I visited a small maker of model aircraft and flying targets that sells through specialist dealers. The dealers supply ranges where crews learn to track and shoot at small aircraft. They want an electric fixed-wing target drone, 300 a year, because targets get used up.

**Flying**
- Span between 1.2 and 1.6 m, so that crews can see it and two people can carry it.
- 27 minutes at 70 km/h, with a 200 g beacon or recording camera on board, which is not always fitted.
- No more than 3.2 kg in the air with that payload, and no more than 700 W drawn from the pack. Both are range rules.
- A live forward picture, and a flight home by itself if the radio link is lost.

**In the field**
- The ranges are rough grass with no runway. Crews would like to throw it by hand. Failing that, they carry a bungee that pulls 130 N at 10 m of stretch and ends in a steel ring, 20 mm across, of 2.5 mm wire.
- It stands in full summer sun between flights.
- With the wing panels off, the rest must lie in a load space 1.3 m long, 0.9 m wide and 0.3 m high.
- A broken wing panel must be changed on the grass with hand tools and no soldering. Dealers will stock the spares.

**What it must accept**
- The four-cell lithium packs that the crews own: 14.8 V, 5,200 mAh, 139 x 47 x 42 mm, 550 g.

**The shop**
- It has no steam plant for bead foam and no steel tooling, and a handful of people do all the assembly by hand.

# The design

**Weight decides the launch**

I start with the launch, because it fixes how much weight I can live with. A span of 1,400 mm sits in the middle of the range asked for. With chords of about 380 mm at the root and 230 mm at the tip, it gives some 0.43 m² of wing.

My first mass budget is 2,170 g, and it assumes bead foam. This shop cannot steam bead foam. It can pour two-part foam into moulds, but that weighs 150 g/L, three times as much. Poured solid, the drone would come to about 4 kg, which breaks the 3.2 kg rule. So body and wings become ribbed shells in two halves, and the estimate with leads and glue is 2.6 kg, or 2.8 kg with the payload.

At 2.6 kg and a lift coefficient of 0.9 it stalls at √(2 × 2.6 × 9.81 / (1.225 × 0.43 × 0.9)) = 10.4 m/s. That is too fast for a safe throw, so I use the bungee. It stores ½ × 130 N × 10 m = 650 J, which would give 2.8 kg 21.5 m/s without losses. I count on 17 m/s.

The hook sits flush in the belly, 190 mm ahead of the balance point. Its stem is 5 mm wide and about 9.6 mm long where the ring bears, so 130 N shears it at under 3 MPa. The ring slides off aft when the drone overruns the line. Two pegs tie the hook to both equipment trays, so the foam does not take the pull alone. Two finger pockets near the balance point let the launcher hold on against the rubber. But that hand is ahead of the propeller, which can strike it as the drone leaves. So no drone may be sold until a foot-operated release, staked behind its tail, holds the rubber instead; the model that follows still lacks it. I have to work out how its cord holds ring and drone at 130 N, and how it then slips free without catching the propeller or the tail. Whether the drone then slides cleanly off rough grass has to be tested at the full 130 N, with nobody in its path.

**Where the propeller goes**

A propeller in the nose would stand in front of the camera and meet the ground first. A pusher behind the body leaves the nose free, but then the tail has to pass round it. A tailless wing would avoid that, but a payload that comes and goes wants more pitch control and damping than a short wing gives. I choose two booms with a fin each and a tailplane between them. The 279 mm propeller clears each boom by 16 mm.

The price is ground clearance. The shaft is 72 mm above the belly and the blade is 139.5 mm long, so an upright blade reaches 67 mm below the belly. The speed controller brakes the motor before landing, but a rigid blade that stops upright can break. So I take a folding propeller. Its blades turn on pins 21 mm from the shaft; the spin throws them out, and the wind lays them back when the motor is braked. Folded, they stay within 27 mm of the shaft's axis, so 72 - 27 = 45 mm remain above the belly, and they end 67 mm ahead of the tailplane. Such a propeller may give less thrust for its current than a rigid one, so both have to be measured.

The motor is a 750 rpm/V outrunner on an 11 x 7 inch propeller. At 0.0127 N m/A, the expected 36 A from a full pack makes 0.46 N m. That is above the continuous 0.39 N m and below the peak of 0.51, so full throttle is for the climb only. The power is 36 A × 16.8 V = 605 W. A printed nylon bracket, keyed into the foam, carries the motor.

**A wing that comes off with one screw**

The wing sweeps forward, so the root tends to stall before the tips do. That also moves the neutral point forward, so the battery has to reach right into the nose.

Two carbon tubes, 10 x 8 mm and 800 mm long, cross the body and reach 235 mm into each panel. One thicker tube could carry the bending, but the panel would still need something to hold its angle. In a 4 g turn each panel lifts about 41 N some 250 mm from its root, or 10 N m. Two tubes of 58 mm³ section modulus then see 88 MPa, which is low for carbon.

A plywood tab and one M4 screw from below lock each panel, and the tubes guide a fixed plug into its socket. Nothing is soldered in the field.

The wing skin is 3.1 mm of foam between polyester films of 0.025 mm. Flat film will not lie on a doubly curved surface, so the wing is made of cones with straight lines from root to tip. The body is doubly curved, so it has no film and a thicker skin, 5 mm where its cells are wide.

**Booms that are also root ribs**

Round tubes would need separate fins and root fittings. Instead I rout boom and fin in one piece from 9 mm foam board, and slide it on the joiners between body and wing. Two carbon strips, 4 x 0.5 mm, lie in each face. Four strips of 2 mm², 4.25 mm from the middle, at 120 GPa give about 17 N m² sideways.

In a hard landing I allow 40 N at the tail's leg. At the rear joiner, 470 mm ahead, that makes 18.8 N m. The two 2 mm plywood doublers there are 32 mm high and would see about 28 MPa on their own; the strips take a share. Thin film closes the fin's windows.

**Control surfaces**

The elevons hang on film hinges of 0.1 mm over a 1.5 mm gap. At 20° the film strains by 0.1 × 0.35 / (2 × 1.5) = 1.2 %. The servo gives 0.61 N m on a 12 mm arm. The 20 mm horn, on a hinge swept 27°, makes that 0.90 N m at stall, and I allow a third, 0.30. At 30 m/s, with a hinge coefficient of 0.2, an elevon needs about 0.15 N m.

The elevator needs about 0.11 N m and has 0.15 by the same rule. Each elevon is driven near its root, so a carbon tube carries the twist outboard. I estimate that the tip keeps 87 % of the horn's angle at 30 m/s. The fins have no rudders; the drone turns by banking.

**Balance, power and cables**

The neutral point is at 44 mm behind the leading edge at the booms, and the balance point at 26, so the margin is 18/320 = 5.6 %. The payload sits just ahead of the balance point and moves it only 4 mm forward. A peg stop behind the pack moves in 8 mm steps, each worth about 2 mm of balance, and a pocket in the nose takes up to 100 g of steel.

The pack plugs in under the hatch. Behind the current shunt the supply splits into four fused branches, so a blown motor fuse leaves the servos alive. The GPS and compass sit under the rear cover, 130 mm or more from the motor's direct current. The camera lead lies in a taped groove, out of the battery's way, and the elevator lead in a groove of the right boom.

**Making and assembling 300 a year**

Eight foam pieces are poured, or 2,400 a year. Whether a handful of people can keep up is not shown; a first batch must be timed. Boards, sheet and film are routed, sawn or laser-cut. The 25 kinds of fittings are printed in nylon powder, which needs no tools and allows bosses, ducts and snap details in one piece.

The body shells are closed over the joiners first, then trays, motor and nose go in. One boom slides on, then the tailplane, the other boom and the panels. Battery, covers and propeller come last. A boom is not glued to body or tail, so it can be changed too, once the panel is off, the bracket screws are out and, on the right, the elevator lead is unplugged at both ends.

**What I can promise**

- Span: met, 1,400 mm.
- Load space: met, 1,163 x 800 x 226 mm with the propeller folded.
- Mass: open until weighed. I estimate 2.8 kg with payload, and 2.9 with all the nose steel, against 3.2.
- 200 g payload: a beacon can be strapped in, with a 6.9 % margin (5.6 % without it); a trimming flight must confirm both. A recording camera is missed: it lies blind under the hatch until the body gets a window.
- 700 W: not shown. An estimated 38 A × 16.8 V = 638 W is too close to the rule; a throttle cap must be set from the measured power.
- 27 minutes at 70 km/h: not shown. At an estimated 130 W they take 58.5 of the 61.6 Wh in 80 % of a pack, and 18 seconds of climb at 605 W use up the rest. The folding propeller may take more power. A better-matched one must lower the cruise power before a timed flight with payload.
- Crews' packs: size met, 61 x 44 mm of room for 47 x 42, with 8 mm of trim ahead. The crews must be asked if their plugs are XT60.
- Hand throw: missed. The bungee replaces it; the ring has 1.1 mm of play in its slot, and the launch speed is to be tested.
- Safe bungee launch: missed, until the foot-operated release is worked out.
- Panel change: one screw each and no soldering. For any spare to fit any body, with 0.2 mm of play on the tubes, tubes and sleeves need a common gluing jig, still to be designed.
- Live picture: a nose camera and a transmitter are fitted; the ranges must name the distance for a test. Flight home: the autopilot and GPS are fitted; to be tested.
- Rough grass: to be tested. Folded blades stay 45 mm above the belly; the weak spot is whether the wind lays both back before the drone touches down; if not, the yoke needs springs. A clear skid takes the wear.
- Summer sun: to be tested. The cells of body and tailplane breathe through notches and holes, but the small cells of elevator, fins and tip plates are closed by film, which still needs pinholes. The pack's heat under the black hatch must be checked against its maker's limit; a pale hatch would lower it.

design.py (build123d, millimetres) builds the pieces and their assembly, and ends with product, the parts list, where each made piece names the folder of its shop programs. Part 1 of 4:

FILE: design.py
"""Fixed-wing target drone with forward-swept foam wings, two booms and a pusher propeller.

x runs along the span, y aft from the leading edge at the booms, z up from the belly. "Right" is +x.
"""

import functools
import math

from build123d import *


SIDES = (1, -1)  # right, left
UP = (Align.CENTER, Align.CENTER, Align.MIN)
DOWN = (Align.CENTER, Align.CENTER, Align.MAX)

MID = 42  # height of the chord plane
PARTING = MID + 0.5  # where the upper and lower shells of body and wings meet
DRAFT = 1.5
SKIN = 3.3  # poured foam of 150 g/L, three times as dense as EPP: solid, the drone would weigh 4 kg, so body and wings are ribbed shells
BODY_SKIN = 5  # where the body's cells are wide; ribs cross them about every 70 mm
CORE, FACING_T = 3.1, 0.025  # the wing's skin is a sandwich of foam between two polyester films: a thumb of 20 N makes 0.6 MPa in the foam
INNER_EDGE = 7  # foam behind a leading edge
PEG_W, PEG_H = 6, 4  # they locate the shells on each other
FIT = 0.1  # glue line, a side
LEAD_IN = 0.4  # chamfer on what is pushed into a hole or pocket
FIN_SKIN_T, FILM_T, SHEET_T = 0.05, 0.1, 0.25  # polyester for the fins, for hinges and tapes, and for what takes wear

# Wing panels
SPAN = 1400
BOOM_X, BOOM_T = 156, 9  # inner face, thickness
TIP_PLATE_T = 6
ROOT_X, TIP_X = BOOM_X + BOOM_T, SPAN / 2 - TIP_PLATE_T
ROOT = (-2, 344, 66, 22)  # y of leading edge and hinge, z of crest and underside
TIP = (-82, 70)  # its nose and its tail are the root's, each scaled down, so that flat film lies on the wing
WING_ENDS = (ROOT_X - 1, TIP_X + 1)
CREST, LAND = 0.32, 0.93  # shares of the chord: thickest place, start of the flat land for the hinge film
FILM_BENDS = {1: (0.03, 0.05, 0.08, 0.12, 0.17, 0.24, CREST, 0.4, 0.48, 0.58, 0.72, 0.82, LAND, 0.96),
              -1: (0.03, 0.06, 0.11, 0.2, CREST, 0.48, 0.72, 0.96)}  # shares of the root chord, in the upper and the lower skin
BEND_REACH = (8, 1.5)  # the most that a bend takes of each flat, ahead of the crest and behind it
LINER_GAP, LINER_PLAY = 8, 1.2  # ribs and webs leave a gap, which keeps a liner in one piece and vents the cells; its distance from them
HINGE_Z, HINGE_LOW = 48, 39
HINGE_GAP, FILM_W = 1.5, 18  # at full throw the film is strained 1.2 %
THROW = 20  # degrees each way
ELEVON = [(167, 378), (681, 150)]  # trailing edge
ELEVON_TIP_X, ELEVON_EDGE, BEVEL = 691, 3, 30
ROD_D = 2
RIDGE = ROD_D / 2 + CORE  # half width of the foam behind a rod's slot
TORQUE_D, TORQUE_BORE, TORQUE_L = 5, 4, 530  # carbon tube in each elevon: at 30 m/s the tip keeps 87 % of the horn's angle
TORQUE_AT, SADDLE_L = (40, 10.5, -5.9), 26  # its start along, behind and under the hinge; the backing plate's grip on it
FRONT_ROD, MIDDLE_ROD, REAR_ROD = (94, -31), (295, 25), (311, 39)  # y of each line at root and tip
SEAM_X, SEAM_L, SEAM_D = 645, 20, 2  # a shallow seam runs across from the end of the rear rod to the hinge film
ROD_LONG, ROD_MEDIUM, ROD_SHORT, STRUT, STRUT_Y = 540, 510, 460, 130, 168
JOINERS, JOINER_Z = (24, 102), PARTING
JOINER_D, JOINER_BORE, JOINER_L = 10, 8, 800
SLEEVE_D, SLEEVE_BORE, SLEEVE_L = 11, 10.2, 240
WING_RIBS, WING_PEGS, RIB_T = (255, 331, 408, 503, 598), [(255, 190), (598, 20)], 3.2
TAB_X, TAB_Y, TAB_Z = (128, 195), 63, PARTING - 3  # wing lock
TAB_W, TAB_T, TAB_PLAY, LOCK_X, LOCK = 24, 3, 0.4, 140, (14, 14, 9)
ANCHOR, ANCHOR_Y, ANCHOR_OUT = (14, 44, 3), -20, 5  # tongue that locates the tip plate
TIP_PLATE = [(-96, 48), (-83, 65), (-17, 77), (141, 76), (127, 36), (-35, 28), (-90, 33)]
TIP_WINDOWS = [[(-76, 51), (4, 51), (4, 69), (-16, 69), (-76, 60)], [(12, 38), (66, 40), (66, 69), (12, 69)], [(74, 41), (122, 43), (131, 69), (74, 69)]]  # under the skins
LEAD_Y, LEAD_Z, LEAD_W = 157, 53, 11  # the way of the leads through the side bays, wide enough for a plug
ROOT_PLUG, ROOT_PLUG_NOSE = (14, 18, 5.4), 6  # MR30, fixed in wing and body: the joiners guide it home inside the boom
ROOT_PLUG_X, ROOT_PLUG_Y = BOOM_X + BOOM_T / 2, 140  # where its halves meet

# Centre body
NOSE_Y, DECK, SEAT = -338, 82, 81.3
EDGE = [(66, -340, -340), (71, -275, -275), (78, -200, -200), (85, -138, -138), (90, -98, -93), (99, -68, -54), (112, -42, -18),
        (129, -21, 10), (147, -8, 32), (167, -2, 50), (195, 2, 66), (215, 18, 81), (222, 55, 98), (222, 120, 135), (222, 200, 200),
        (222, 280, 280), (222, 362, 362)]  # each section: x and y of its outer end, y on the centre line
FLANK, DECK_HALF = 28, 54  # depth of the nose's rounded side, half width of the flat top
TRAILING = [(BOOM_X, 354), (105, 338), (58, 344)]  # the scallop between boom and prong
NOTCH_HALF, NOTCH_Y = 37, 270
PRONG_CELL, PRONG_CELL_Z = (42, 60, 310, 339), {1: 65, -1: 35}  # x and y of the hollow in each prong; its roof and floor
FLOOR, REAR_FLOOR, SUMP = 8, 11, (70, 215, 5.5)  # of the front and rear bays; y and floor of the rear bay's deep part
NOSE_RIBS, BODY_RIBS, BODY_PEGS = (-220, -110), (-45, 166, 240), [(41, -220), (120, 240)]
BREATHER, BREATHER_X = (3, 2), 54  # notches that let the body's cells breathe in a climb and in the sun: width, depth; their line through the ribs
BREATHER_RUNS = ((0, -230), (200, 315))  # y at which each run opens into its bay, and y at which it ends in its last cell
BAY_HALF, BAY_Y = 31, (-322, 62)  # front bay, for battery, boards, payload and speed controller
TUNNEL_HALF, TUNNEL_Y, TUNNEL_Z = 30.5, -365, 65  # it runs on into the snout
BALLAST, BALLAST_Z = (48, 15), 16  # pocket ahead of the tunnel for up to 100 g of stick-on steel weights, empty as built: 20 g move the balance 3 mm forward
REAR_BAY_HALF, REAR_BAY_Y = 39, 258  # rear bay, for GPS, control aerial and leads
LONGERON_D, LONGERON_X, LONGERON_Z, LONGERON_L = 3, 34.5, 70, 380
KEEL_X, KEEL_Y = 20, -325  # rods in the belly
SNOUT_HALF, SNOUT_Y = 36, -385  # foam inside the nose housing: it carries the housing, and pads the battery's front and sides
GRIP_AT, GRIP, GRIP_DRAFT = (50, 20, 22), (20, 64), 8  # two finger pockets in the belly at the balance point; a hand that holds it here against the bungee can be struck by the propeller, so a foot-operated release, still missing here, has to do that
HOOK_WELL, HOOK_Y, HOOK_PEGS, HOOK_PEG_D = (25, 42), -164, (-16, 14), 5  # sunk in the belly, 190 mm ahead of the balance point: the bungee's pull sets 9 degrees nose-up
HOOK, HOOK_GAP, HOOK_PULL = (5, 7, 8), 3.6, 130  # width, stem and finger; room for a ring of 20 x 2.5 mm; newtons, five times the weight
CAMERA_LEAD = (-12, 62)  # x and z of its way into the tunnel
CAMERA_GROOVE, CAMERA_GROOVE_Y = 2.6, (-335, -180)  # it then lies in the left wall, under a tape, out of the battery's way

# Covers
COVER_T, FRAME_H, WALL = 1.2, 5.5, 1.2
PILOT, CLEAR, BOSS = 1.8, 2.4, 5.6  # for 2.2 mm screws
HATCH = [(39, NOSE_Y + 1), (39, -100), (53, -22), (53, 64)]
HATCH_LIP = [(38, -287), (41, -283), (41, -256), (38, -252)]  # on its right edge, for a fingernail
HATCH_SCREWS = [(32, -329), (46, -26), (13, 49)]
STIFFENER, STIFFENER_X, STIFFENER_Y = (5, 4, 380), 22, -321  # square tubes under the hatch, against the suction in flight: side, bore, length
INLET_Y, INLET_W = (-305, -265), 22
COVER, COVER_Y = (104, 196), 165
COVER_SCREWS = [(s * 46, y) for s in SIDES for y in (-91, 0, 91)]
COVER_CLEAR = 2.9  # its screws' holes take up the scatter between the printed cover and its printed frame
CATCH_Y, CATCH_T, WAVE_D, WAVE_H = 77, 3, 12, 0.8
NUB_X, NUB_D, NUB_H = 7, 2, 0.3  # two nubs on the cover catch it shut and open: about 10 N at the loop
STOP_X, STOP_D, STOP_H = 4.2, 2.2, 1.2  # a pin on the cover ends its half turn
SIDE_COVER, SIDE_AT, SIDE_LEAN = (62, 110), (111, 166, 70), (-2, 8)  # size, middle of its seat, tilt about x and y
SIDE_SCREWS = [(s * 25, t * 49) for s in SIDES for t in SIDES]
SIDE_BAY, SIDE_FLOOR = (44, 88), PARTING + SKIN
SERVO_COVER, SERVO_AT = (36, 44), (203, 147, 65.5)
SERVO_SCREWS = [(s * 13.5, t * 18) for s in SIDES for t in SIDES]
ARM_WELL = (15, 30)
TROUGH, TROUGH_WALL = (14, 13), 0.9  # width and depth under a wing servo, in line with the root plug: it takes the servo's plug and the slack of both leads
BUZZER, BUZZER_AT = (18, 11, 11), (45, 269.5, 77)

# Nose: y, then the corners of half a section from the top down
NOSE = [(NOSE_Y, [(53, 82.5), (58, 78), (70, 20), (65, 7), (54, 1)]),
        (-395, [(50, 75), (54, 71), (60, 22), (55, 14), (46, 11)]),
        (-428, [(36, 57), (39, 55), (40, 46), (37.5, 43), (31, 42)])]
NOSE_WALL, SLOT_HALF, SLOT_Z, CHIN_Y = 2, 20.5, 46, -424
STEP_Y, STEP_Z = -371, 57  # the slot's floor steps up over the battery
CRADLE = [(STEP_Y - 0.5, SLOT_Z), (STEP_Y - 0.5, STEP_Z + 0.5), (NOSE_Y - 2.5, STEP_Z + 0.5), (NOSE_Y - 2.5, 83), (-388, 78), (-389, 73), (-397, 73), (-409, 56),
          (CHIN_Y + 4, 53), (CHIN_Y + 4, SLOT_Z)]
CRADLE_W, CRADLE_SCREW_Y, POST_Z, CRADLE_SCREW_Z, CHIN_Z, CHIN_SINK = 36, -350, 79, 80.5, 49.5, 2.5
CAMERA, CAMERA_AT, LENS_D = 19, (-382, 60), 14
GUARD_AT, GUARD_D, GUARD_L = (-392, 76.5), 4.5, 30

# Linkages
WING_SERVO, TAIL_SERVO = (32, 30, 10), (26, 23, 12)  # along the output, across, thick
SERVO_OFFSET, SPLINE_D, SPLINE_H = 5, 5, 3.5  # output from the middle of the case
ARM, ARM_FACE, BALL_OFF = 12, 4.5, 4  # radius of the arm, its outer face from the case, the ball's middle from that face
BALL_D, LINK_L, LINK_THREAD = 4.8, 14, 8
PUSHROD_D, ROD_THREAD, SHEATH_D = 2, 10, 3
SERVO_X, SERVO_Y, SERVO_Z = SERVO_AT[0] + WING_SERVO[0] / 2, SERVO_AT[1] - SERVO_OFFSET, SERVO_AT[2] - WING_SERVO[2] / 2
LINK_X = SERVO_X + ARM_FACE + BALL_OFF
HORN, HORN_T, HORN_BASE, HORN_Y, HORN_REACH = 20, 4, (20, 21, 1.6), 333, 15  # height of its eye, blade, base, middle of the base, eye ahead of that
HORN_X, HORN_PITCH, HORN_SCREW_Y = LINK_X - BALL_OFF - HORN_T / 2, 13, HORN_Y + 4
BACKING, BACKING_Z = (20, 11, 2), 44.8

# Tail
FIN = [(366, 46), (672, 42), (739, 76), (557, 226), (452, 226), (495, 116), (486, 99), (330, 88)]
FIN_SKIN = [(554, 52), (670, 52), (716, 78), (553, 212), (463, 212), (505, 103)]
FIN_WINDOWS = [[(509, 106), (555, 106), (508, 208), (469, 208)], [(562, 106), (612, 107), (550, 208), (515, 208)], [(619, 107), (674, 107), (563, 198)],
               [(678, 100), (678, 62), (707, 79)]]  # under the skins
FIN_SLOTS, FIN_SLOT_W = [((594, 58), (634, 58)), ((482, 219), (504, 219))], 3.5
BOOM_STRIPS, BOOM_STRIP = [((44, 30), (366, 52)), ((44, 50.5), (574, 96))], (590, 4, 0.5)  # carbon, flush in both faces: start, a point on the line; size
DOUBLER, DOUBLER_T = [(13, 35), (44, 27), (128, 29), (128, 62), (60, 59), (13, 50)], 2  # one in each face leads the tail's load from the strips into the joiners
BOOM_LEAD, LEAD_GROOVE, TAPE_W, TAPE_Y = ((LEAD_Y, 51), (490, 82)), 3.1, 8, 240  # the elevator's lead lies in the right boom, under a tape
ELEVATOR_PLUG_AT = (522, 74)
TAIL_Y, TAIL_Z, TAIL_T = (566, 677, 735), 85, 16  # leading edge, hinge, trailing edge; top; thickness
TAIL_HALF, TAIL_LOW, TAIL_SKIN = BOOM_X - FIN_SKIN_T, TAIL_Z - TAIL_T, 2
TENON_Y, TENON_T = (570, 672), 6
TAIL_SPAR_D, TAIL_SPAR_L, TAIL_SPAR_Y = 6, 296, 574
ELEVATOR_HALF, ELEVATOR_T = 153, 8
ELEVATOR_CELLS, ELEVATOR_CELL_Y = [(17, 81), (84, 148)], (686, 707)  # in its underside, closed by a film
BRACKET_L, BRACKET_W, BRACKET_H, BRACKET_Y, BRACKET_PITCH, BRACKET_DROP = 84, 18, 44, 614, 64, 9
SPACER_D, SPACER_HOLE = 6, 6.5  # bosses that carry the clamping force of the bracket's screws through the fin
LARGE_WASHER = (11, 0.8, 3.7)  # ISO 7093
TAIL_HORN, DISC_Y, DISC_D, DISC_T, DISC_PITCH = 22, 699, 22, 3.5, 8
TAIL_LINK_X = HORN_T / 2 + BALL_OFF
TAIL_SERVO_AT = (TAIL_LINK_X - BALL_OFF - ARM_FACE, 617, TAIL_LOW + TAIL_SERVO[2] / 2)
TRAY_SCREW_X, TRAY_SCREW_Y, POST_H = 16, 591, 6
TAIL_LEAD_X, TAIL_LEAD_Y = (23, 132), 592  # the slit for the servo's lead in the tailplane's underside
LEAD_SLOT = (10, 4)  # passes the servo's plug
DRAIN_D, DRAIN_IN = 3, 6  # a hole under each cell of the tailplane lets it breathe and drain: diameter, distance from the cell's rear wall

# Drive
THRUST_Z, FIREWALL_Y, FIREWALL_T = 72, 346, 4.3  # rear face
MOUNT_HALF, MOUNT_Z, MOUNT_ROOF, MOUNT_WALL = 26, (48, 94), 301, 1.6
KEY_HALF, KEY_T, KEY_Z = 43, 2.2, (22, 70)  # the bracket's flange, keyed into the foam
MOTOR_D, MOTOR_H, MOTOR_BASE, STATOR_D, STACK, MOTOR_HOLES, SHAFT_D, STUD = 37.3, 30, 32, 31, 15, 19, 5, 18
PROP_PITCH, PROP_HUB, PROP_POSE = 178, (16, 9), 21  # 11 x 7 inches; it clears each boom by 16 mm
YOKE, BLADE_PIN_D = (21, 4, 2.5), 3  # the blades fold: distance of their pins from the shaft, half width of a blade's root, thickness of the fork's cheeks
BLADE = [(27, 12, 5), (40, 25, 3.7), (53, 26, 3.2), (86, 21, 2.4), (114, 16, 1.7), (133, 12, 1.2), (139.5, 7, 0.8)]  # radius, chord, thickness
MOTOR_SPACER_D, MOTOR_SPACER_L = 4.5, 4  # shorter than the thinnest firewall: the washers squeeze the nylon by 0.05 to 0.55 mm, then the spacers take the screws' force
PLUG_SLOT = (24, 7.8)  # in the firewall, between its lower holes: the motor goes in and out with its plug on
BULLET_D, BULLET_PITCH, BULLET_Y, BULLET_Z, BULLET_L = 7, 7.2, 298, 55, (18, 12)  # the motor's three-pole plug in the bracket's open front, under the lowest screw's way; lengths of socket and plug
BULLETS_W, BULLET_TIE_Y, TIE_W, TIE_T = 2 * BULLET_PITCH + BULLET_D, 289, 2.5, 1

# The neutral point is at y = 44, and the mean chord is 320 mm. With leads and glue the drone balances at y = 26, a margin of 5.6 %, and 4 mm further forward with its payload.
# Equipment
TRAY_T, TRAY_W, BULKHEAD_T = 2, 60, 3
BATTERY, PAD, PAD_X = (47, 139, 42), (8, 134, 1), 17.5  # it lies on two rubber strips
TRIM_STEP = 8  # the pack goes one step forward without its packer, or two aft; each moves the balance 2 mm
BATTERY_Y, BATTERY_Z = TUNNEL_Y + TRIM_STEP + 0.5 + BATTERY[1] / 2, FLOOR + TRAY_T + PAD[2]
STRAPS, STRAP_W, STRAP_T, STRAP_WAY = (-304, -246), 20, 1.5, 3
BATTERY_TRAY_Y, AVIONICS_TRAY_Y = (NOSE_Y + 2, -174), (-172, 58)
BATTERY_STOP_Y, STOP_PEG_D = BATTERY_Y + BATTERY[1] / 2 + 0.2, 4
STOP_PEG = (12, BATTERY_STOP_Y + 8)
STOP_HOLES = [(STOP_PEG[0], STOP_PEG[1] + TRIM_STEP * k) for k in range(-1, 3)]
PLUG_AT, PLUG_MOUNT_Y, PLUG_MOUNT_Z = (0, -168, 57), -168, (49, 72)  # centred under the hatch, with 21 mm for the fingers on each side
PLUG_FLANGE, PLUG_SCREWS, PLUG_AXIS = (34, 16, 2.5), 25, 4.1  # XT60 panel socket: flange, pitch of its two M3 holes, height of its axis
CHEEK_Y, CHEEK_TENON = (-178, -130), (55, 66)
FUSE, FUSE_AT, ESC_PLUG_AT = (12, 41, 8), (-101, 59.6), (-58, 56)  # y and z on the right wall
STACK_Y, STACK_PITCH = -120, 30.5
PAYLOAD_Y = -26
ESC, ESC_Y, ESC_TIE_Y = (30, 50, 9), 31, 43
BOARD_T, BOARD_CORNER, STANDOFFS = 1.6, 3, (8, 12)
POWER_BOARD, POWER_SHIFT, AUTOPILOT = (52, 94), -5, (42, 48)  # the power board's middle lies off the screws', and its heavy pads face the battery
POWER_PORTS = {"battery +": (-20, 35.5), "controller +": (-0.5, 35.5), "controller -": (10, 35.5), "battery -": (20, 35.5), "link": (-13, -28), "camera": (22, -28),
               "video": (22, -36.5), "left elevon": (13, -36), "elevator": (4, -36), "right elevon": (-5, -36), "throttle": (-14, -36)}
WIRE_HOLE = 3.75  # for 12 AWG
AUTOPILOT_PORTS = {"link": (0, -20.3), "gps": (-5, 20.3), "buzzer": (6, 20.3), "receiver": (-17.3, -5), "usb": (17.3, 5.5)}
POWER_Z = FLOOR + TRAY_T + STANDOFFS[0]
AUTOPILOT_Z = POWER_Z + BOARD_T + STANDOFFS[1]
GPS, GPS_Y = (26, 26, 8), 157
RECEIVER, TRANSMITTER, RADIO_AT = (13, 22, 4), (24, 36, 8), (110, 188)
AERIALS = (28, 62)  # half waves of 5.8 and 2.4 GHz; both stand upright
VIDEO_AERIAL_AT, CONTROL_AERIAL_AT = (98, 131), (225, 49)  # x and y in the right side bay; y and z on the rear bay's left wall
SERVO_PLUG, SERVO_PLUG_X = (28, 8, 3.6), 110
SOCKET_H, HEADER_H = 4.25, 14


# ---------------------------------------------------------------- shapes of the skin

def mix(a, b, f):
    return a + (b - a) * f


def ease(f):
    f = min(max(f, 0), 1)
    return f * f * (3 - 2 * f)


def nose_curve(f):
    """An elliptic leading edge: 0 at the edge, 1 from f = 1 on."""
    return math.sqrt(1 - (1 - min(max(f, 0), 1)) ** 2)


def station(x):
    """The y of the wing's leading edge and hinge at x."""
    return [mix(a, b, (x - ROOT_X) / (TIP_X - ROOT_X)) for a, b in zip(ROOT, TIP)]


def aerofoil(row, share, way):
    """Height of the upper (way = 1) or lower surface of the reflexed section at a share of its chord."""
    full = row[2] if way > 0 else row[3]
    if share <= CREST:
        return mix(MID, full, nose_curve(share / CREST))
    if way > 0:
        return mix(full, HINGE_Z, ease(((share - CREST) / (LAND - CREST)) ** 1.2))
    return mix(full, HINGE_LOW, min((share - CREST) / (1 - CREST), 1.03) ** 1.7)


def wing_point(x, share, way):
    """The point of the skin at x that lies on one straight line with that share of the root chord. Ahead of the crest and behind it the skin is a cone."""
    (front, hinge), chord = station(x), ROOT[1] - ROOT[0]
    full, end, last = (ROOT[2], HINGE_Z, LAND) if way > 0 else (ROOT[3], HINGE_LOW, 1)
    nose, tail = CREST * chord / (full - MID), (last - CREST) * chord / (full - end)  # length for each mm of height
    crest = (last * (hinge - front) + nose * MID + tail * end) / (nose + tail)
    scale = (crest - MID) / (full - MID) if share <= CREST else (crest - end) / (full - end)
    return Vector(x, front + nose * (crest - MID) + scale * (share - CREST) * chord, crest + scale * (aerofoil(ROOT, share, way) - full))


def film_flats(x, way, depth):
    """Start and end of each flat in the section of a film, depth inside the wing's skin. The bend between two flats has one radius from root to tip."""
    corners, small = ([wing_point(at, share, way) for share in FILM_BENDS[way]] for at in (x, WING_ENDS[1]))
    most = [BEND_REACH[share >= CREST] for share in FILM_BENDS[way][1:]]
    reach = [0, *(min(limit, 0.45 * (b - a).length, 0.45 * (c - b).length) for limit, a, b, c in zip(most, small, small[1:], small[2:])), 0]
    flats = []
    for a, b, first, last in zip(corners, corners[1:], reach, reach[1:]):
        run = (b - a).normalized()
        inward = Vector(0, run.Z, -run.Y) * way * depth
        flats.append((a + run * first + inward, b - run * last + inward))
    return flats


def wing_surface(x, y, way):
    points = [p for flat in film_flats(x, way, 0) for p in flat]
    a, b = next((pair for pair in zip(points, points[1:]) if y <= pair[1].Y), points[-2:])
    return mix(a.Z, b.Z, (y - a.Y) / (b.Y - a.Y))


def film_line(x, way, depth):
    flats = film_flats(x, way, depth)
    edges = [Edge.make_line(*flats[0])]
    for (a, b), (c, d) in zip(flats, flats[1:]):
        edges += [Edge.make_tangent_arc(b, b - a, c), Edge.make_line(c, d)]
    return edges


def wing_room_section(x):
    """The hollow inside the wing's skin."""
    upper, lower = (film_line(x, way, CORE) for way in SIDES)
    nose = Vector(x, station(x)[0] + INNER_EDGE - 1, MID)
    return Wire([Edge.make_line(nose, upper[0] @ 0), *upper, Edge.make_line(upper[-1] @ 1, lower[-1] @ 1), *lower[::-1], Edge.make_line(lower[0] @ 0, nose)])


def film_section(x, way, depth):
    outer, inner = film_line(x, way, depth), film_line(x, way, depth + FACING_T)
    return Wire([*outer, Edge.make_line(outer[-1] @ 1, inner[-1] @ 1), *inner[::-1], Edge.make_line(inner[0] @ 0, outer[0] @ 0)])


def wing_section(x):
    upper, lower = (film_line(x, way, 0) for way in SIDES)
    turns = [k / 3 for k in range(-3, 4)]
    nose = Edge.make_spline([wing_point(x, FILM_BENDS[1][0] * t * t, t) for t in turns], [-(lower[0] % 0), upper[0] % 0])
    hinge = [upper[-1] @ 1, *(Vector(x, station(x)[1], z) for z in (HINGE_Z, HINGE_LOW)), lower[-1] @ 1]
    return Wire([nose, *upper, *(Edge.make_line(a, b) for a, b in zip(hinge, hinge[1:])), *lower[::-1]])


def smooth(rows, count):
    """So many rows at even steps, on curves through the given ones that never overshoot them."""
    steps = [math.dist(a, b) ** 0.6 for a, b in zip(rows, rows[1:])]
    rates = [[(v - u) / h for u, v in zip(a, b)] for a, b, h in zip(rows, rows[1:], steps)]
    slopes = [rates[0], *([2 * p * q / (p + q) if p * q > 0 else 0 for p, q in zip(a, b)] for a, b in zip(rates, rates[1:])), rates[-1]]
    out = []
    for i in range(count):
        s, k = i * sum(steps) / (count - 1), 0
        while k < len(steps) - 1 and s > steps[k]:
            s, k = s - steps[k], k + 1
        t, h = s / steps[k], steps[k]
        out.append([(1 + 2 * t) * (1 - t) ** 2 * a + t * (1 - t) ** 2 * h * p + t * t * (3 - 2 * t) * b + t * t * (t - 1) * h * q
                    for a, b, p, q in zip(rows[k], rows[k + 1], slopes[k], slopes[k + 1])])
    return out


@functools.cache
def leading_edge():
    return [(x, y) for x, y, _ in smooth(EDGE, 4000) if y < 6]


def body_surface(x, y, way, wall):
    """Height of the centre body, wall inside its skin: the wing's root section, swelling to deck and belly, and rounded off toward the leading edge."""
    line, far = leading_edge(), lambda p: math.dist(p, (x, y))
    near = min(range(0, len(line), 40), key=lambda k: far(line[k]))
    edge = min(line[max(near - 40, 0):near + 40], key=far)
    inset = INNER_EDGE * wall / SKIN * mix(0.7, 1, ease((edge[0] - 75) / 60))
    depth = mix(FLANK if way > 0 else 0.7 * FLANK, CREST * ROOT[1], ease((edge[0] - 75) / 90))
    wing = aerofoil(ROOT, max(y / ROOT[1], CREST), way)
    swell = lambda x: 1 / (1 + (max(x - DECK_HALF + wall / 2, 0) / mix(35, 12, ease((y - 200) / 135))) ** 2)
    share = (swell(x) - swell(ROOT_X)) / (1 - swell(ROOT_X))
    centre = DECK - 7 * ease((y - 262) / 100) if way > 0 else -1.5 + 6 * ease(x / 80) + 27 * ease((y - 215) / 150)
    height = mix(wing, centre, share) - way * wall * mix(1, BODY_SKIN / SKIN, ease((y - NOSE_RIBS[1] + 20) / 60))
    return mix(MID, height, nose_curve((far(edge) - inset) / (depth - inset)) * nose_curve((EDGE[-1][0] - inset - x) / 40))


def body_section(edge_x, edge_y, centre_y, wall, count=22):
    """From one leading edge to the other, over the deck and under the belly; it bends forward at the wing roots."""
    plan, nose = [], EDGE[0][0] - 1.5 * wall
    for k in range(count):
        out = ease((k / count - 0.3) / 0.7)
        plan.append((nose * math.sin(k / count * math.pi / 2) + (edge_x - nose) * out, mix(centre_y, edge_y, out)))
    edges = []
    for way in SIDES:
        half = [Vector(x, y, body_surface(x, y, way, wall)) for x, y in plan] + [Vector(edge_x, edge_y, MID)]
        points = half[::-1] + [Vector(-p.X, p.Y, p.Z) for p in half[1:]]
        rise = Vector(0, 0, points[1].Z - MID)
        edges.append(Edge.make_spline(points, [rise, -rise], parameters=list(range(len(points))), scale=False))
    return Wire(edges)


@functools.cache
def body_loft(wall):
    """The centre body's skin, or with a wall the hollow inside it. It reaches past the booms, and is trimmed."""
    rows = smooth(EDGE, 42)
    if wall:
        rows = [r for r in rows if r[1] < 320]
        steps = [(Vector(*b[:2]) - Vector(*a[:2])).normalized() * INNER_EDGE * mix(0.7, 1, ease((r[0] - 75) / 60))
                 for a, r, b in zip([rows[0], *rows], rows, [*rows[1:], rows[-1]])]
        rows = [(x - step.Y, y + step.X, centre + step.X) for (x, y, centre), step in zip(rows, steps)]
    return Solid.make_loft([body_section(*row, wall) for row in rows])


def both(half):
    """A symmetric outline from its right half."""
    return [*half, *((-x, y) for x, y in reversed(half))]


def drafted(outline, way):
    """A prism of outline(inset) that stands on the parting and leans in from it, upward (way = 1) or downward."""
    lean = math.tan(math.radians(1)) * 50
    return Solid.make_loft([outline(inset).moved(Location((0, 0, PARTING + z))) for z, inset in ((0, 0), (way * 50, lean))], ruled=True)


def pocket(x, y, z, size, radius=3, way=1, reach=70, draft=DRAFT):
    """A pocket with its floor at z and drafted walls, open upward (way = 1) or downward."""
    grow = reach * math.tan(math.radians(draft))
    with BuildPart() as room:
        with BuildSketch(Plane.XY.offset(reach)):
            plan = Rectangle(size[0] + 2 * grow, size[1] + 2 * grow)
            if radius:
                fillet(plan.vertices(), radius + grow)
        extrude(amount=-reach, taper=draft)
    return Plane((x, y, z), x_dir=(1, 0, 0), z_dir=(0, 0, way)).location * room.part


def between(x0, x1, y0, y1, z, radius=3, way=1, reach=70):
    return pocket((x0 + x1) / 2, (y0 + y1) / 2, z, (abs(x1 - x0), abs(y1 - y0)), radius, way, reach)


def along(start, end):
    """A place at start whose z points to end, and whose y points up as far as it can."""
    way = (Vector(end) - Vector(start)).normalized()
    return Plane(start, x_dir=Vector(0, 0, 1).cross(way), z_dir=way)


def groove(line, length, diameter, way, reach=8):
    """A round-bottomed slot for a rod that starts at the place line."""
    with BuildPart() as slot:
        with BuildSketch(line.offset(-0.5)):
            with Locations((0, way * reach / 2)):
                SlotCenterToCenter(reach, diameter + FIT, rotation=90)
        extrude(amount=length + 1)
    return slot.part


def skin_rod(start, toward, length, way):
    """The place of a straight rod that lies level with the wing's surface."""
    step = (Vector(toward) - Vector(start)).normalized() * length
    spots = [Vector(start) + step * (k / 10) for k in range(11)]
    heights = [wing_surface(p.X, p.Y, way) for p in spots]
    slope = sum((k - 5) * z for k, z in enumerate(heights)) / 110
    level = sum(heights) / 11 - way * 0.35 * ROD_D
    return along((spots[0].X, spots[0].Y, level - 5 * slope), (spots[-1].X, spots[-1].Y, level + 5 * slope))


def on_line(line, x):
    return mix(*line, (x - ROOT_X) / (TIP_X - ROOT_X))


def span_rod(line, x, length, way):
    return skin_rod((x, on_line(line, x)), (TIP_X, line[1]), length, way), length, way


def other_side(place, side):
    """The same place on that side, for a piece that is round or symmetric."""
    flip = lambda v: Vector(side * v.X, v.Y, v.Z)
    return Plane(flip(place.origin), x_dir=flip(place.x_dir) * side, z_dir=flip(place.z_dir)).location


WING_RODS = [span_rod(FRONT_ROD, 167, ROD_LONG, 1), span_rod(MIDDLE_ROD, 236, ROD_MEDIUM, 1), span_rod(REAR_ROD, 234, ROD_SHORT, 1),
             span_rod(FRONT_ROD, 175, ROD_MEDIUM, -1),  # in the underside
             (skin_rod((LINK_X, STRUT_Y), (LINK_X, STRUT_Y + STRUT), STRUT, 1), STRUT, 1)]  # takes the pushrod's force back to the hinge
SEAM = skin_rod((SEAM_X, on_line(REAR_ROD, SEAM_X)), (SEAM_X, ROOT[1]), SEAM_L, 1)
HINGE_WAY = Vector(TIP_X - ROOT_X, TIP[1] - ROOT[1], 0).normalized()
HINGE = Plane(Vector(ROOT_X, ROOT[1], HINGE_Z) + Vector(0, 0, 1).cross(HINGE_WAY) * (HINGE_GAP / 2), x_dir=HINGE_WAY, z_dir=(0, 0, 1))
ELEVON_ROD = along(HINGE.from_local_coords(TORQUE_AT), HINGE.from_local_coords(Vector(TORQUE_AT) + (TORQUE_L, 0, 0)))  # in the underside
SADDLE = HINGE.location * Pos(TORQUE_AT[0] + SADDLE_L / 2 + 3, TORQUE_AT[1], BACKING_Z - HINGE_Z)
SIDE_SEAT = Plane(Location(SIDE_AT, (*SIDE_LEAN, 0)))


# ---------------------------------------------------------------- foam

def body_plan(inset):
    (x0, y0), (x1, y1), (x2, y2) = TRAILING
    with BuildLine() as plan:
        Polyline((x0 - inset, y0 - inset), (x0 - inset, NOSE_Y + inset), (inset - x0, NOSE_Y + inset), (inset - x0, y0 - inset))
        for s in SIDES:
            ThreePointArc((s * (x0 - inset), y0 - inset), (s * x1, y1 - inset), (s * x2, y2 - inset))
            Polyline((s * x2, y2 - inset), (s * (NOTCH_HALF + inset), y2 - inset), (s * (NOTCH_HALF + inset), NOTCH_Y - inset))
        Line((NOTCH_HALF + inset, NOTCH_Y - inset), (-NOTCH_HALF - inset, NOTCH_Y - inset))
    return Wire.combine(plan.edges())[0]


def hatch_plan(more=0.0):
    with BuildSketch() as plan:
        Polygon(*both([(x + more, y + math.copysign(more, y) * (k in (0, 3))) for k, (x, y) in enumerate(HATCH)]), align=None)
        fillet([v for v in plan.vertices() if HATCH[0][1] + 5 < v.Y < 0], 120)
        fillet([v for v in plan.vertices() if not HATCH[0][1] + 5 < v.Y < 50], 3)
        Polygon(*[(x + more, y) for x, y in HATCH_LIP], align=None)
    return plan.sketch


def side_seat(side):
    return other_side(SIDE_SEAT, side)


def side_frame_block(more=0.0, past=0.0, radius=2):
    """The outside of a side frame, or its square-cornered seat; it tapers enough to leave the mould although it lies tilted."""
    taper = 10
    less = FRAME_H * math.tan(math.radians(taper)) - more
    return pocket(0, 0, -FRAME_H, [size - 2 - 2 * less for size in SIDE_COVER], radius, 1, FRAME_H + past, taper)


def pad(x0, x1, y0, y1, way, z=None):
    """A rib or block of foam that is left inside a shell; it ends at the parting, or at z."""
    return between(x0, x1, y0, y1, PARTING - 2 * way if z is None else z, 0, way, 48)


def hollow(room, pads, way):
    """What the core takes out of one shell: the room inside the skin, less ribs and blocks."""
    with BuildPart() as cells:
        add(room)
        with Locations((0, 0, PARTING - way)):
            Box(1600, 1600, 100, align=DOWN if way > 0 else UP, mode=Mode.SUBTRACT)
        add(pads[0].fuse(*pads[1:]), mode=Mode.SUBTRACT)
    return cells.part


def pegs(places, more=0.0):
    return [pocket(x, y, PARTING + PEG_H + 3 * more, (PEG_W + 2 * more, PEG_W + 2 * more), 2 + more, -1, PEG_H + 1, 6) for x, y in places]


def bore(start, way, d, depth):
    """A round hole or channel that begins 2 mm outside the face at start."""
    return Solid.make_cylinder(d / 2, depth + 2, Plane(start, x_dir=(0, 0, 1), z_dir=way).offset(-2))


def tab_seat(x0, x1, play=0.0):
    half = TAB_W / 2 + max(play, FIT)
    return between(x0, x1, TAB_Y - half, TAB_Y + half, TAB_Z - play, 2, 1, 6)


def lead_way(x0, x1, y=LEAD_Y, width=LEAD_W):
    return between(x0, x1, y - width / 2, y + width / 2, LEAD_Z + LEAD_W / 2, 0, -1, 20)


def root_plug_seat(x0, x1):
    half = ROOT_PLUG[0] / 2 + FIT
    return between(x0, x1, ROOT_PLUG_Y - half, ROOT_PLUG_Y + half, PARTING + ROOT_PLUG[2], 0, -1, 10)


def grip(side, wall=0.0):
    """A finger pocket, or with a wall the foam round it, which leans on the bay."""
    x, y, z = GRIP_AT
    return pocket(side * (x - wall / 2), y, z + wall, (GRIP[0] + 3 * wall, GRIP[1] + 2 * wall), 8 + wall, -1, 30, GRIP_DRAFT)


def strap_way(y, width):
    """Under a tray, with a ramp at each end, so that a new strap can be pushed through."""
    half = BATTERY[0] / 2 + STRAP_T
    with BuildPart() as way:
        with BuildSketch(Plane.XZ.offset(-y)):
            Polygon(*both([(half, FLOOR - STRAP_WAY), (half + 4, FLOOR), (half + 4, FLOOR + 1)]), align=None)
        extrude(amount=width / 2, both=True)
    return way.part


def nose_floor(y):
    """Height of the nose housing's inner floor."""
    (y0, rear), (y1, front) = NOSE[:2]
    return mix(rear[-1][1] + NOSE_WALL, front[-1][1] + 1.1 * NOSE_WALL, (y - y0 + NOSE_WALL) / (y1 - y0 + NOSE_WALL))


def snout(way):
    """The upper half ends at the step of the camera slot; the lower one runs on under the slot."""
    front, height = (STEP_Y + NOSE_WALL + 2 * FIT, STEP_Z - NOSE_WALL - 2 * FIT - PARTING) if way > 0 else (SNOUT_Y, PARTING)
    with BuildPart() as block:
        with BuildSketch(Plane((0, (front + NOSE_Y + 2) / 2, PARTING), x_dir=(1, 0, 0), z_dir=(0, 0, way))):
            Rectangle(2 * SNOUT_HALF, NOSE_Y + 2 - front)
        extrude(amount=height, taper=1)
        if way < 0:
            rear = NOSE_Y - NOSE_WALL
            with BuildSketch(Plane.YZ):
                Polygon((front, nose_floor(front) + FIT), (rear, nose_floor(rear) + FIT), (NOSE_Y + 3, nose_floor(rear) + FIT), (NOSE_Y + 3, -1), (front, -1), align=None)
            extrude(amount=SNOUT_HALF + 1, both=True, mode=Mode.SUBTRACT)
    return block.part


def keel_rod(side):
    z = SHEET_T + ROD_D / 2 + 0.2
    return along((side * KEEL_X, KEEL_Y, z), (side * KEEL_X, 0, z))


def body_pads(way):
    """Walls round the bays, root ribs, webs on the joiners, and cross ribs."""
    wide = BOOM_X + 80
    pads = [pad(-wide, wide, NOSE_Y - 10, NOSE_Y + SKIN + 1, way), pad(-wide, wide, 305, 400, way),
            pad(-BAY_HALF - SKIN - 1, BAY_HALF + SKIN + 1, NOSE_Y, BAY_Y[1], way),
            pad(-REAR_BAY_HALF - SKIN - 1, REAR_BAY_HALF + SKIN + 1, BAY_Y[1] - SKIN - 1, REAR_BAY_Y + 5, way),
            pad(-KEY_HALF - SKIN - 1.5, KEY_HALF + SKIN + 1.5, REAR_BAY_Y, NOTCH_Y + KEY_T + BODY_SKIN, way), pad(-NOTCH_HALF - BODY_SKIN, NOTCH_HALF + BODY_SKIN, NOTCH_Y, 320, way),
            *(pad(-wide, wide, y - 2, y + 2, way) for y in JOINERS), *(pad(-wide, wide, y - RIB_T / 2, y + RIB_T / 2, way) for y in (*NOSE_RIBS, *BODY_RIBS))]
    for s in SIDES:
        pads += [pad(s * (BOOM_X - SKIN - 1), s * wide, -60, 390, way), *(pad(s * x - 7, s * x + 7, y - 7, y + 7, way) for x, y in BODY_PEGS),
                 pad(s * (TAB_X[0] - (6 if way < 0 else -1)), s * BOOM_X, TAB_Y - TAB_W / 2 - 4 * (way < 0), TAB_Y + TAB_W / 2 + 4 * (way < 0), way)]
    if way > 0:
        rib_x, rib_y = HATCH_SCREWS[1]
        pads += [pad(-LONGERON_X - 6, LONGERON_X + 6, NOSE_Y + 1, BAY_Y[1] - 1, 1, LONGERON_Z - SKIN),
                 pad(-HATCH[-1][0] - 2, HATCH[-1][0] + 2, NOSE_RIBS[1], BAY_Y[1] + 8, 1, SEAT - SKIN - 0.3),
                 pad(-rib_x - 8, rib_x + 8, rib_y - 8.5, rib_y + 8.5, 1, SEAT - FRAME_H - SKIN - 0.5),
                 pad(-COVER[0] / 2 - 4, COVER[0] / 2 + 4, COVER_Y - COVER[1] / 2 - 3, NOTCH_Y + 10, 1, SEAT - FRAME_H - SKIN)]
        for s in SIDES:
            pads += [pocket(s * SIDE_AT[0], SIDE_AT[1], PARTING - 2, (SIDE_BAY[0] + 2 * SKIN, SIDE_BAY[1] + 2 * SKIN), 0, 1, 48),
                     pocket(0, 0, -FRAME_H - SKIN, (SIDE_COVER[0] + 4, SIDE_COVER[1] + 6), 0, 1, 22, 10).moved(side_seat(s)),
                     pad(s * (SIDE_AT[0] + SIDE_BAY[0] / 2), s * BOOM_X, ROOT_PLUG_Y - ROOT_PLUG[0] / 2 - 4, LEAD_Y + LEAD_W / 2 + 4, 1)]
        return pads
    return pads + [*(grip(s, SKIN + 0.5) for s in SIDES), pad(-BAY_HALF - SKIN - 1 - CAMERA_GROOVE, 0, NOSE_Y, CAMERA_GROOVE_Y[1] + SKIN, way)]


def bay_half(z):
    return BAY_HALF + (z - FLOOR) * math.tan(math.radians(DRAFT))


@functools.cache
def body_bays():
    """Open upward, through both shells."""
    return [between(-BAY_HALF, BAY_HALF, BAY_Y[0], BAY_Y[1] + 20, FLOOR, reach=80), between(-REAR_BAY_HALF, REAR_BAY_HALF, BAY_Y[1], REAR_BAY_Y, REAR_FLOOR, reach=80)]


def key_slot(top):
    """For the motor bracket's flange, open downward."""
    return between(-KEY_HALF - FIT, KEY_HALF + FIT, NOTCH_Y - 1, NOTCH_Y + KEY_T - 1 + 2 * FIT, top, 1, -1)


@functools.cache
def body_channels(way):
    """Grooves and pockets in the parting face that run out at an edge, and the opening for the hook."""
    rooms = [bore((-BOOM_X, y, JOINER_Z), (1, 0, 0), JOINER_D + FIT, 2 * BOOM_X + 2) for y in JOINERS]
    if way < 0:
        return [*rooms, *(tab_seat(s * (TAB_X[0] - 2), s * (BOOM_X + 4), TAB_PLAY) for s in SIDES), pocket(0, HOOK_Y, SHEET_T, [size + FIT for size in HOOK_WELL], 3, reach=FLOOR)]
    bay, back = SIDE_AT[0] + SIDE_BAY[0] / 2 - 1, ROOT_PLUG_X - ROOT_PLUG[1]
    for s in SIDES:
        rooms += [lead_way(s * (REAR_BAY_HALF - 3), s * (SIDE_AT[0] - SIDE_BAY[0] / 2 + 1)), lead_way(s * bay, s * (back + 1), ROOT_PLUG_Y), root_plug_seat(s * back, s * (BOOM_X + 4))]
    return [*rooms, key_slot(KEY_Z[1]), lead_way(bay, BOOM_X + 4), between(-TUNNEL_HALF, TUNNEL_HALF, TUNNEL_Y, BAY_Y[0] + 3, TUNNEL_Z, 0, -1, 36)]

@functools.cache
def body_shell(way):
    """The upper (way = 1) or lower shell of the centre body."""
    peg_places = [(s * x, y) for s in SIDES for x, y in BODY_PEGS]
    with BuildPart() as body:
        add(body_loft(0))
        add(drafted(body_plan, way), mode=Mode.INTERSECT)
        add(hollow(body_loft(SKIN), body_pads(way), way), mode=Mode.SUBTRACT)
        add(snout(way))
        x0, x1, y0, y1 = PRONG_CELL
        rooms = [*body_bays(), *body_channels(way), *(between(s * x0, s * x1, y0, y1, PRONG_CELL_Z[way], 3, -way, 25) for s in SIDES)]
        if way > 0:
            with BuildSketch(Plane.XY.offset(SEAT)):  # seats of the covers
                add(hatch_plan(0.4))
                with Locations((0, COVER_Y - 3)):
                    RectangleRounded(COVER[0] + 0.8, COVER[1] + 6.8, 3)
                with Locations((0, NOSE_Y)):
                    Rectangle(2 * HATCH[0][0] + 0.8, 12)
            extrude(amount=5, mode=Mode.SUBTRACT)
            for s in SIDES:
                with BuildSketch(Plane(side_seat(s))):
                    RectangleRounded(SIDE_COVER[0] + 0.6, SIDE_COVER[1] + 0.6, 3)
                extrude(amount=8, dir=(0, 0, 1), mode=Mode.SUBTRACT)
                rooms += [pocket(s * SIDE_AT[0], SIDE_AT[1], SIDE_FLOOR, SIDE_BAY, 6), side_frame_block(FIT, 0.01, 0).moved(side_seat(s)),
                          pocket(s * LOCK_X, TAB_Y, PARTING + LOCK[2], (LOCK[0] + 2 * FIT, LOCK[1] + 2 * FIT), 2, -1, 15)]
            rooms += [between(-LONGERON_X - 1.6, LONGERON_X + 1.6, BAY_Y[0] + 1, BAY_Y[1] + 10, LONGERON_Z, 1),
                      between(-36, 36, NOSE_Y - 10, BAY_Y[0] + 6, SEAT - FRAME_H - 1, 1),  # for the hatch's tongue
                      pocket(0, HATCH_SCREWS[1][1], SEAT - FRAME_H - 0.5, (2 * HATCH_SCREWS[1][0] + 8, 9), 2),  # for its rib
                      pocket(0, COVER_Y, SEAT - FRAME_H, (COVER[0] - 2 + 2 * FIT, COVER[1] - 2 + 2 * FIT)),
                      between(-16, 16, REAR_BAY_Y - 10, NOTCH_Y + 5, MOUNT_Z[0] + MOUNT_WALL),  # for air and the motor's leads
                      pocket(*VIDEO_AERIAL_AT, PARTING - 1, (3.2, 3.2), 1.5, reach=6),
                      pocket(*(Vector(BUZZER_AT) - (0, 3, 0)), (BUZZER[0] + 2 * FIT, BUZZER[1] + 6 + 2 * FIT), 3), *pegs(peg_places, FIT)]
        else:
            with Locations((0, 0, SHEET_T)):
                Box(200, 800, 10, align=DOWN, mode=Mode.SUBTRACT)  # flat for the skid
            add(pegs(peg_places))
            rooms += [key_slot(PARTING + 0.5), *(grip(s) for s in SIDES), *(strap_way(y, STRAP_W + 4) for y in (*STRAPS, PAYLOAD_Y)), strap_way(ESC_TIE_Y, TIE_W + 4),
                      between(-TUNNEL_HALF, TUNNEL_HALF, TUNNEL_Y, BAY_Y[0] + 6, FLOOR + TRAY_T, 0, 1, 36),
                      between(FIT - TUNNEL_HALF, TUNNEL_HALF - FIT, BATTERY_TRAY_Y[0] - 0.5, BAY_Y[0] + 6, FLOOR, 2, 1, 3),
                      between(-16, 16, STOP_HOLES[0][1] - 4, STOP_HOLES[-1][1] + 4, FLOOR - 3, reach=6),
                      between(-BALLAST[0] / 2, BALLAST[0] / 2, TUNNEL_Y - BALLAST[1], TUNNEL_Y + 4, BALLAST_Z, reach=30),
                      between(-bay_half(PARTING) - CAMERA_GROOVE, -BAY_HALF + 2, *CAMERA_GROOVE_Y, PARTING - CAMERA_GROOVE, 0, reach=4),
                      pocket(0, STACK_Y, FLOOR - 3, (STACK_PITCH + 8, STACK_PITCH + 8), reach=6), between(2 - REAR_BAY_HALF, REAR_BAY_HALF - 2, *SUMP, reach=8),
                      *(groove(keel_rod(s), ROD_MEDIUM, ROD_D, -1) for s in SIDES), *lock_wells(), *breathers()]
        for room in rooms:
            add(room, mode=Mode.SUBTRACT)
    return body.part


def lock_wells():
    """From the underside up to the root tabs, for the heads of the wing screws."""
    return [Solid.make_cone(5.5, 5, TAB_Z - 10, Plane((s * LOCK_X, TAB_Y, 10))) for s in SIDES]


def breathers():
    """In the lower shell's parting face: across the bays' walls, and from there through the cross ribs."""
    half, floor, notches = BREATHER[0] / 2, PARTING - BREATHER[1], []
    for mouth, end in BREATHER_RUNS:
        notches += [between(-BREATHER_X, BREATHER_X, mouth - half, mouth + half, floor, 0, reach=4),
                    *(between(s * BREATHER_X - half, s * BREATHER_X + half, mouth, end, floor, 0, reach=4) for s in SIDES)]
    return notches


def make_upper_body():
    return body_shell(1)


def make_lower_body():
    return body_shell(-1)


def wing_plan(inset):
    rear = lambda x: station(x)[1] - 1.13 * inset - 0.05
    x0, x1 = ROOT_X + inset, TIP_X - inset
    return Wire.make_polygon([(x0, -120), (x1, -120), (x1, rear(x1)), (x0, rear(x0))])


def film_edges(x, way, depth):
    """The y at which the films begin and end at x."""
    flats = film_flats(x, way, depth)
    return flats[0][0].Y + 0.5, flats[-1][1].Y - 1


def wing_blocks(way):
    """Ribs, webs on the sleeves, and blocks for pegs, servo, plug, root tab and tip anchor: their x and y, and the height of those that stop short of the parting."""
    blocks = [(ROOT_X - 9, ROOT_X + SKIN + 0.5, -100, 360), (TIP_X - SKIN - 0.5, TIP_X + 9, -100, 360),
              (TIP_X - ANCHOR[0] - SKIN, TIP_X, ANCHOR_Y - ANCHOR[1] / 2 - SKIN, ANCHOR_Y + ANCHOR[1] / 2 + SKIN), *((x - 7, x + 7, y - 7, y + 7) for x, y in WING_PEGS)]
    for x in WING_RIBS:
        (front, rear), ridge = film_edges(x, way, CORE), on_line(MIDDLE_ROD, x)
        spans = [(front + LINER_GAP, rear - LINER_GAP)] if way < 0 else [(front + LINER_GAP, ridge - RIDGE - LINER_PLAY - LINER_GAP), (ridge, ROOT[1])]
        blocks += [(x - RIB_T / 2, x + RIB_T / 2, *span) for span in spans]
    ribs = (ROOT_X, *(x for x in WING_RIBS if x < ROOT_X + SLEEVE_L + 5))
    gaps = [ROOT_X - LINER_GAP / 2, *((a + b) / 2 for a, b in zip(ribs, ribs[1:])), ribs[-1] + LINER_GAP / 2]
    blocks += [(a + LINER_GAP / 2, b - LINER_GAP / 2, y - RIB_T / 2, y + RIB_T / 2) for a, b in zip(gaps, gaps[1:]) for y in JOINERS]
    if way < 0:
        return blocks + [(ROOT_X, TAB_X[1] + SKIN, TAB_Y - TAB_W / 2 - SKIN, TAB_Y + TAB_W / 2 + SKIN)]
    x, y, z = SERVO_AT
    return blocks + [(x - SERVO_COVER[0] / 2 - SKIN, x + SERVO_COVER[0] / 2 + ARM_WELL[0] + SKIN, y - SERVO_COVER[1] / 2 - SKIN, y + SERVO_COVER[1] / 2 + SKIN,
                      z - WING_SERVO[2] - WALL - SKIN), (ROOT_X, ROOT_PLUG_X + ROOT_PLUG[1] - 5, ROOT_PLUG_Y - ROOT_PLUG[0] / 2 - 4, ROOT_PLUG_Y + ROOT_PLUG[0] / 2 + 4)]


def wing_pads(way):
    """The blocks, and a ridge behind each rod's slot and behind the seam."""
    ridges = [groove(line.offset(-CORE), length + 2 * CORE, 2 * RIDGE, way) for line, length, face in [*WING_RODS, (SEAM, SEAM_L, 1)] if face == way]
    return [*(pad(*block[:4], way, *block[4:]) for block in wing_blocks(way)), *ridges]


@functools.cache
def wing_channels(way):
    """Grooves and pockets in the parting face that run out at root or tip."""
    rooms = [bore((ROOT_X, y, JOINER_Z), (1, 0, 0), SLEEVE_D + FIT, SLEEVE_L + 1) for y in JOINERS]
    rooms.append(between(TIP_X - ANCHOR[0] - FIT, TIP_X + 4, ANCHOR_Y - ANCHOR[1] / 2 - FIT, ANCHOR_Y + ANCHOR[1] / 2 + FIT, PARTING + way * ANCHOR[2] / 2, 2, -way, 8))
    if way < 0:
        return [*rooms, tab_seat(ROOT_X - 4, TAB_X[1] + FIT)]
    back, box = ROOT_PLUG_X + ROOT_PLUG[1] - 5, SERVO_AT[0] - SERVO_COVER[0] / 2
    return [*rooms, root_plug_seat(ROOT_X - 4, back + 2), lead_way(back, box + 2, ROOT_PLUG_Y, ROOT_PLUG[0] + 1),
            pocket(SERVO_AT[0], SERVO_Y, SERVO_AT[2] - WING_SERVO[2] - WALL, (SERVO_COVER[0] + 2 * FIT, TROUGH[0] + 2 * TROUGH_WALL + 2 * FIT), 0, -1, 14)]


@functools.cache
def wing_shell(way):
    """The upper (way = 1) or lower shell of the right wing."""
    floor = SERVO_AT[2] - WING_SERVO[2] - WALL
    with BuildPart() as wing:
        add(Solid.make_loft([wing_section(x) for x in WING_ENDS], ruled=True))
        add(drafted(wing_plan, way), mode=Mode.INTERSECT)
        add(hollow(Solid.make_loft([wing_room_section(x) for x in WING_ENDS], ruled=True), wing_pads(way), way), mode=Mode.SUBTRACT)
        for room in wing_channels(way):
            add(room, mode=Mode.SUBTRACT)
        for line, length, face in WING_RODS:
            if face == way:
                add(groove(line, length, ROD_D, way), mode=Mode.SUBTRACT)
        if way > 0:
            add(pocket(*SERVO_AT[:2], floor, (SERVO_COVER[0] + 2 * FIT, SERVO_COVER[1] + 2 * FIT)), mode=Mode.SUBTRACT)
            add(pocket(SERVO_AT[0] + SERVO_COVER[0] / 2, SERVO_AT[1], floor, (2 * ARM_WELL[0], ARM_WELL[1] + 4)), mode=Mode.SUBTRACT)
            add(pegs(WING_PEGS, FIT), mode=Mode.SUBTRACT)
            add(Pos(0, 0, 1.2) * groove(SEAM, SEAM_L, SEAM_D, 1), mode=Mode.SUBTRACT)
        else:
            add(pegs(WING_PEGS))
    return wing.part


def make_right_upper_wing():
    return wing_shell(1)


def make_right_lower_wing():
    return wing_shell(-1)


def make_left_upper_wing():
    return mirror(make_right_upper_wing(), Plane.YZ)


def make_left_lower_wing():
    return mirror(make_right_lower_wing(), Plane.YZ)


def film_depth(liner):
    """Of a film's outer face: a liner lies on the hollow's wall, a facing on the wing."""
    return CORE if liner else -FACING_T


def film_plan(way, rear, liner):
    """A strip ahead of the front rod or behind it. A facing leaves the rods and the servo bare, a liner the ribs, ridges and blocks."""
    ends, clear = (ROOT_X + 1, TIP_X - 1), RIDGE + LINER_PLAY if liner else ROD_D / 2 + 0.8
    fronts, backs = [], []
    for x in ends:
        (first, last), rod = film_edges(x, way, film_depth(liner)), on_line(FRONT_ROD, x)
        fronts.append((x, rod + clear if rear else first))
        backs.append((x, last if rear else rod - clear))
    (x, y, _), (w, l) = SERVO_AT, SERVO_COVER
    servo = [(x - w / 2, x + w / 2, y - l / 2, y + l / 2), (x, x + w / 2 + ARM_WELL[0], y - ARM_WELL[1] / 2 - 2, y + ARM_WELL[1] / 2 + 2)]
    with BuildSketch() as plan:
        Polygon(*fronts, *backs[::-1], align=None)
        for x0, x1, y0, y1, *_ in wing_blocks(way) if liner else servo * (way > 0):
            with Locations(((x0 + x1) / 2, (y0 + y1) / 2)):
                Rectangle(x1 - x0 + 2 * LINER_PLAY, y1 - y0 + 2 * LINER_PLAY, mode=Mode.SUBTRACT)
        if way > 0:  # the strut, and the strip that the middle and rear rods stiffen
            Polygon((LINK_X - clear, y), (LINK_X + clear, y), *((at, on_line(MIDDLE_ROD, at) - clear) for at in (LINK_X + clear, TIP_X)), (TIP_X, ROOT[1]), (LINK_X - clear, ROOT[1]),
                    align=None, mode=Mode.SUBTRACT)
    return plan.faces().sort_by(SortBy.AREA)[-1]


@functools.cache
def make_wing_film(side, way, rear, liner):
    """One face of the sandwich, on the right (side = 1) or left wing's upper (way = 1) or lower shell. The facings also close the wing's torsion box."""
    if side < 0:
        return mirror(make_wing_film(1, way, rear, liner), Plane.YZ)
    strip = film_plan(way, rear, liner)
    with BuildPart() as film:
        add(Solid.make_loft([film_section(x, way, film_depth(liner)) for x in WING_ENDS], ruled=True))
        extrude(strip, amount=DECK, dir=(0, 0, 1), mode=Mode.INTERSECT)
    return film.part


def elevon_section(x, edge):
    """Flat on top, bevelled under the hinge, and thinning to the trailing edge at the point edge."""
    front = Vector(x, station(x)[1] + HINGE_GAP / HINGE_WAY.X, HINGE_Z)
    way = (Vector(*edge, HINGE_Z) - front).normalized()
    back, down = way / way.dot(HINGE.y_dir), Vector(0, 0, -1)
    deep = HINGE_Z - HINGE_LOW
    return Wire.make_polygon([front, front + down * 1 + back * 0.05, front + down * deep + back * deep * math.tan(math.radians(BEVEL)),
                              Vector(*edge, HINGE_Z - ELEVON_EDGE) - way * 0.1, Vector(*edge, HINGE_Z)])


@functools.cache
def make_right_elevon():
    with BuildPart() as elevon:
        add(Solid.make_loft([elevon_section(ELEVON[0][0], ELEVON[0]), elevon_section(ELEVON_TIP_X, ELEVON[1])], ruled=True))
        add(groove(ELEVON_ROD, TORQUE_L, TORQUE_D, -1), mode=Mode.SUBTRACT)
        add(pocket(HORN_X, HORN_SCREW_Y, BACKING_Z, (BACKING[0] + 0.4, BACKING[1] + 0.4), 2, -1, 10), mode=Mode.SUBTRACT)  # seat of the backing plate
        add(pocket(HORN_X + BACKING[0] / 2 - 3.8, HORN_SCREW_Y - 8, BACKING_Z, (8, 8), 0, -1, 10), mode=Mode.SUBTRACT)  # it runs on into the saddle's seat
        add(SADDLE * pocket(0, 0, 0, (SADDLE_L + 0.4, TORQUE_D + 2 * WALL + 0.5), 0, -1, 10), mode=Mode.SUBTRACT)
        with Locations(*[(HORN_X + s * HORN_PITCH / 2, HORN_SCREW_Y, HINGE_Z) for s in SIDES]):
            Hole(2.6, 10)
    return elevon.part


@functools.cache
def make_left_elevon():
    return mirror(make_right_elevon(), Plane.YZ)


def flat_piece(plan, thickness):
    with BuildPart() as piece:
        with BuildSketch():
            add(plan)
        extrude(amount=thickness)
    return piece.part


def rounded(points, radius):
    with BuildSketch() as plan:
        Polygon(*points, align=None)
        fillet(plan.vertices(), radius)
    return plan.sketch


def patch(x0, x1, y0, y1, radius):
    return rounded([(x0, y0), (x1, y0), (x1, y1), (x0, y1)], radius)


def tail_servo_middle():
    return TAIL_SERVO_AT[0] - TAIL_SERVO[0] / 2, TAIL_SERVO_AT[1] - SERVO_OFFSET


def tail_servo_well():
    x, y = tail_servo_middle()
    return patch(x - TAIL_SERVO[0] / 2 - 5, x + TAIL_SERVO[0] / 2 + 12, y - TAIL_SERVO[1] / 2 - 2, y + TAIL_SERVO[1] / 2 + 2, 3.5)


def tail_lead_slit():
    return slot_plan((TAIL_LEAD_X[0] + LEAD_SLOT[1] / 2, TAIL_LEAD_Y), (TAIL_LEAD_X[1], TAIL_LEAD_Y), LEAD_SLOT[1])


def lead_slots():
    return [slot_plan(*((x + s * (LEAD_SLOT[0] - LEAD_SLOT[1]) / 2, y) for s in SIDES), LEAD_SLOT[1]) for x, y in LEAD_HOLES]


def tailplane_pockets():
    """In the core's underside: outline, height of the floor."""
    with BuildSketch() as spar:
        with Locations((0, TAIL_SPAR_Y)):
            SlotOverall(TAIL_SPAR_L + 8, TAIL_SPAR_D + FIT)
    front, rear, floor = TAIL_SPAR_Y + 6, TAIL_Y[1] - 7, TAIL_Z - 2
    cells = [patch(s * x0, s * x1, front, rear, 5) for s in SIDES for x0, x1 in ((40, 92), (96, 150))] + [patch(-36, 36, TAIL_SERVO_AT[1] + 13, rear, 5),
             patch(13, 36, TRAY_SCREW_Y + 9, TAIL_SERVO_AT[1] + 10, 5)]
    return [(tail_servo_well(), TAIL_LOW + TAIL_SERVO[2]), (spar.sketch, TAIL_LOW + TAIL_SKIN + TAIL_SPAR_D), (tail_lead_slit(), TAIL_LOW + TAIL_SKIN + 5),
            *((cell, floor) for cell in cells)]
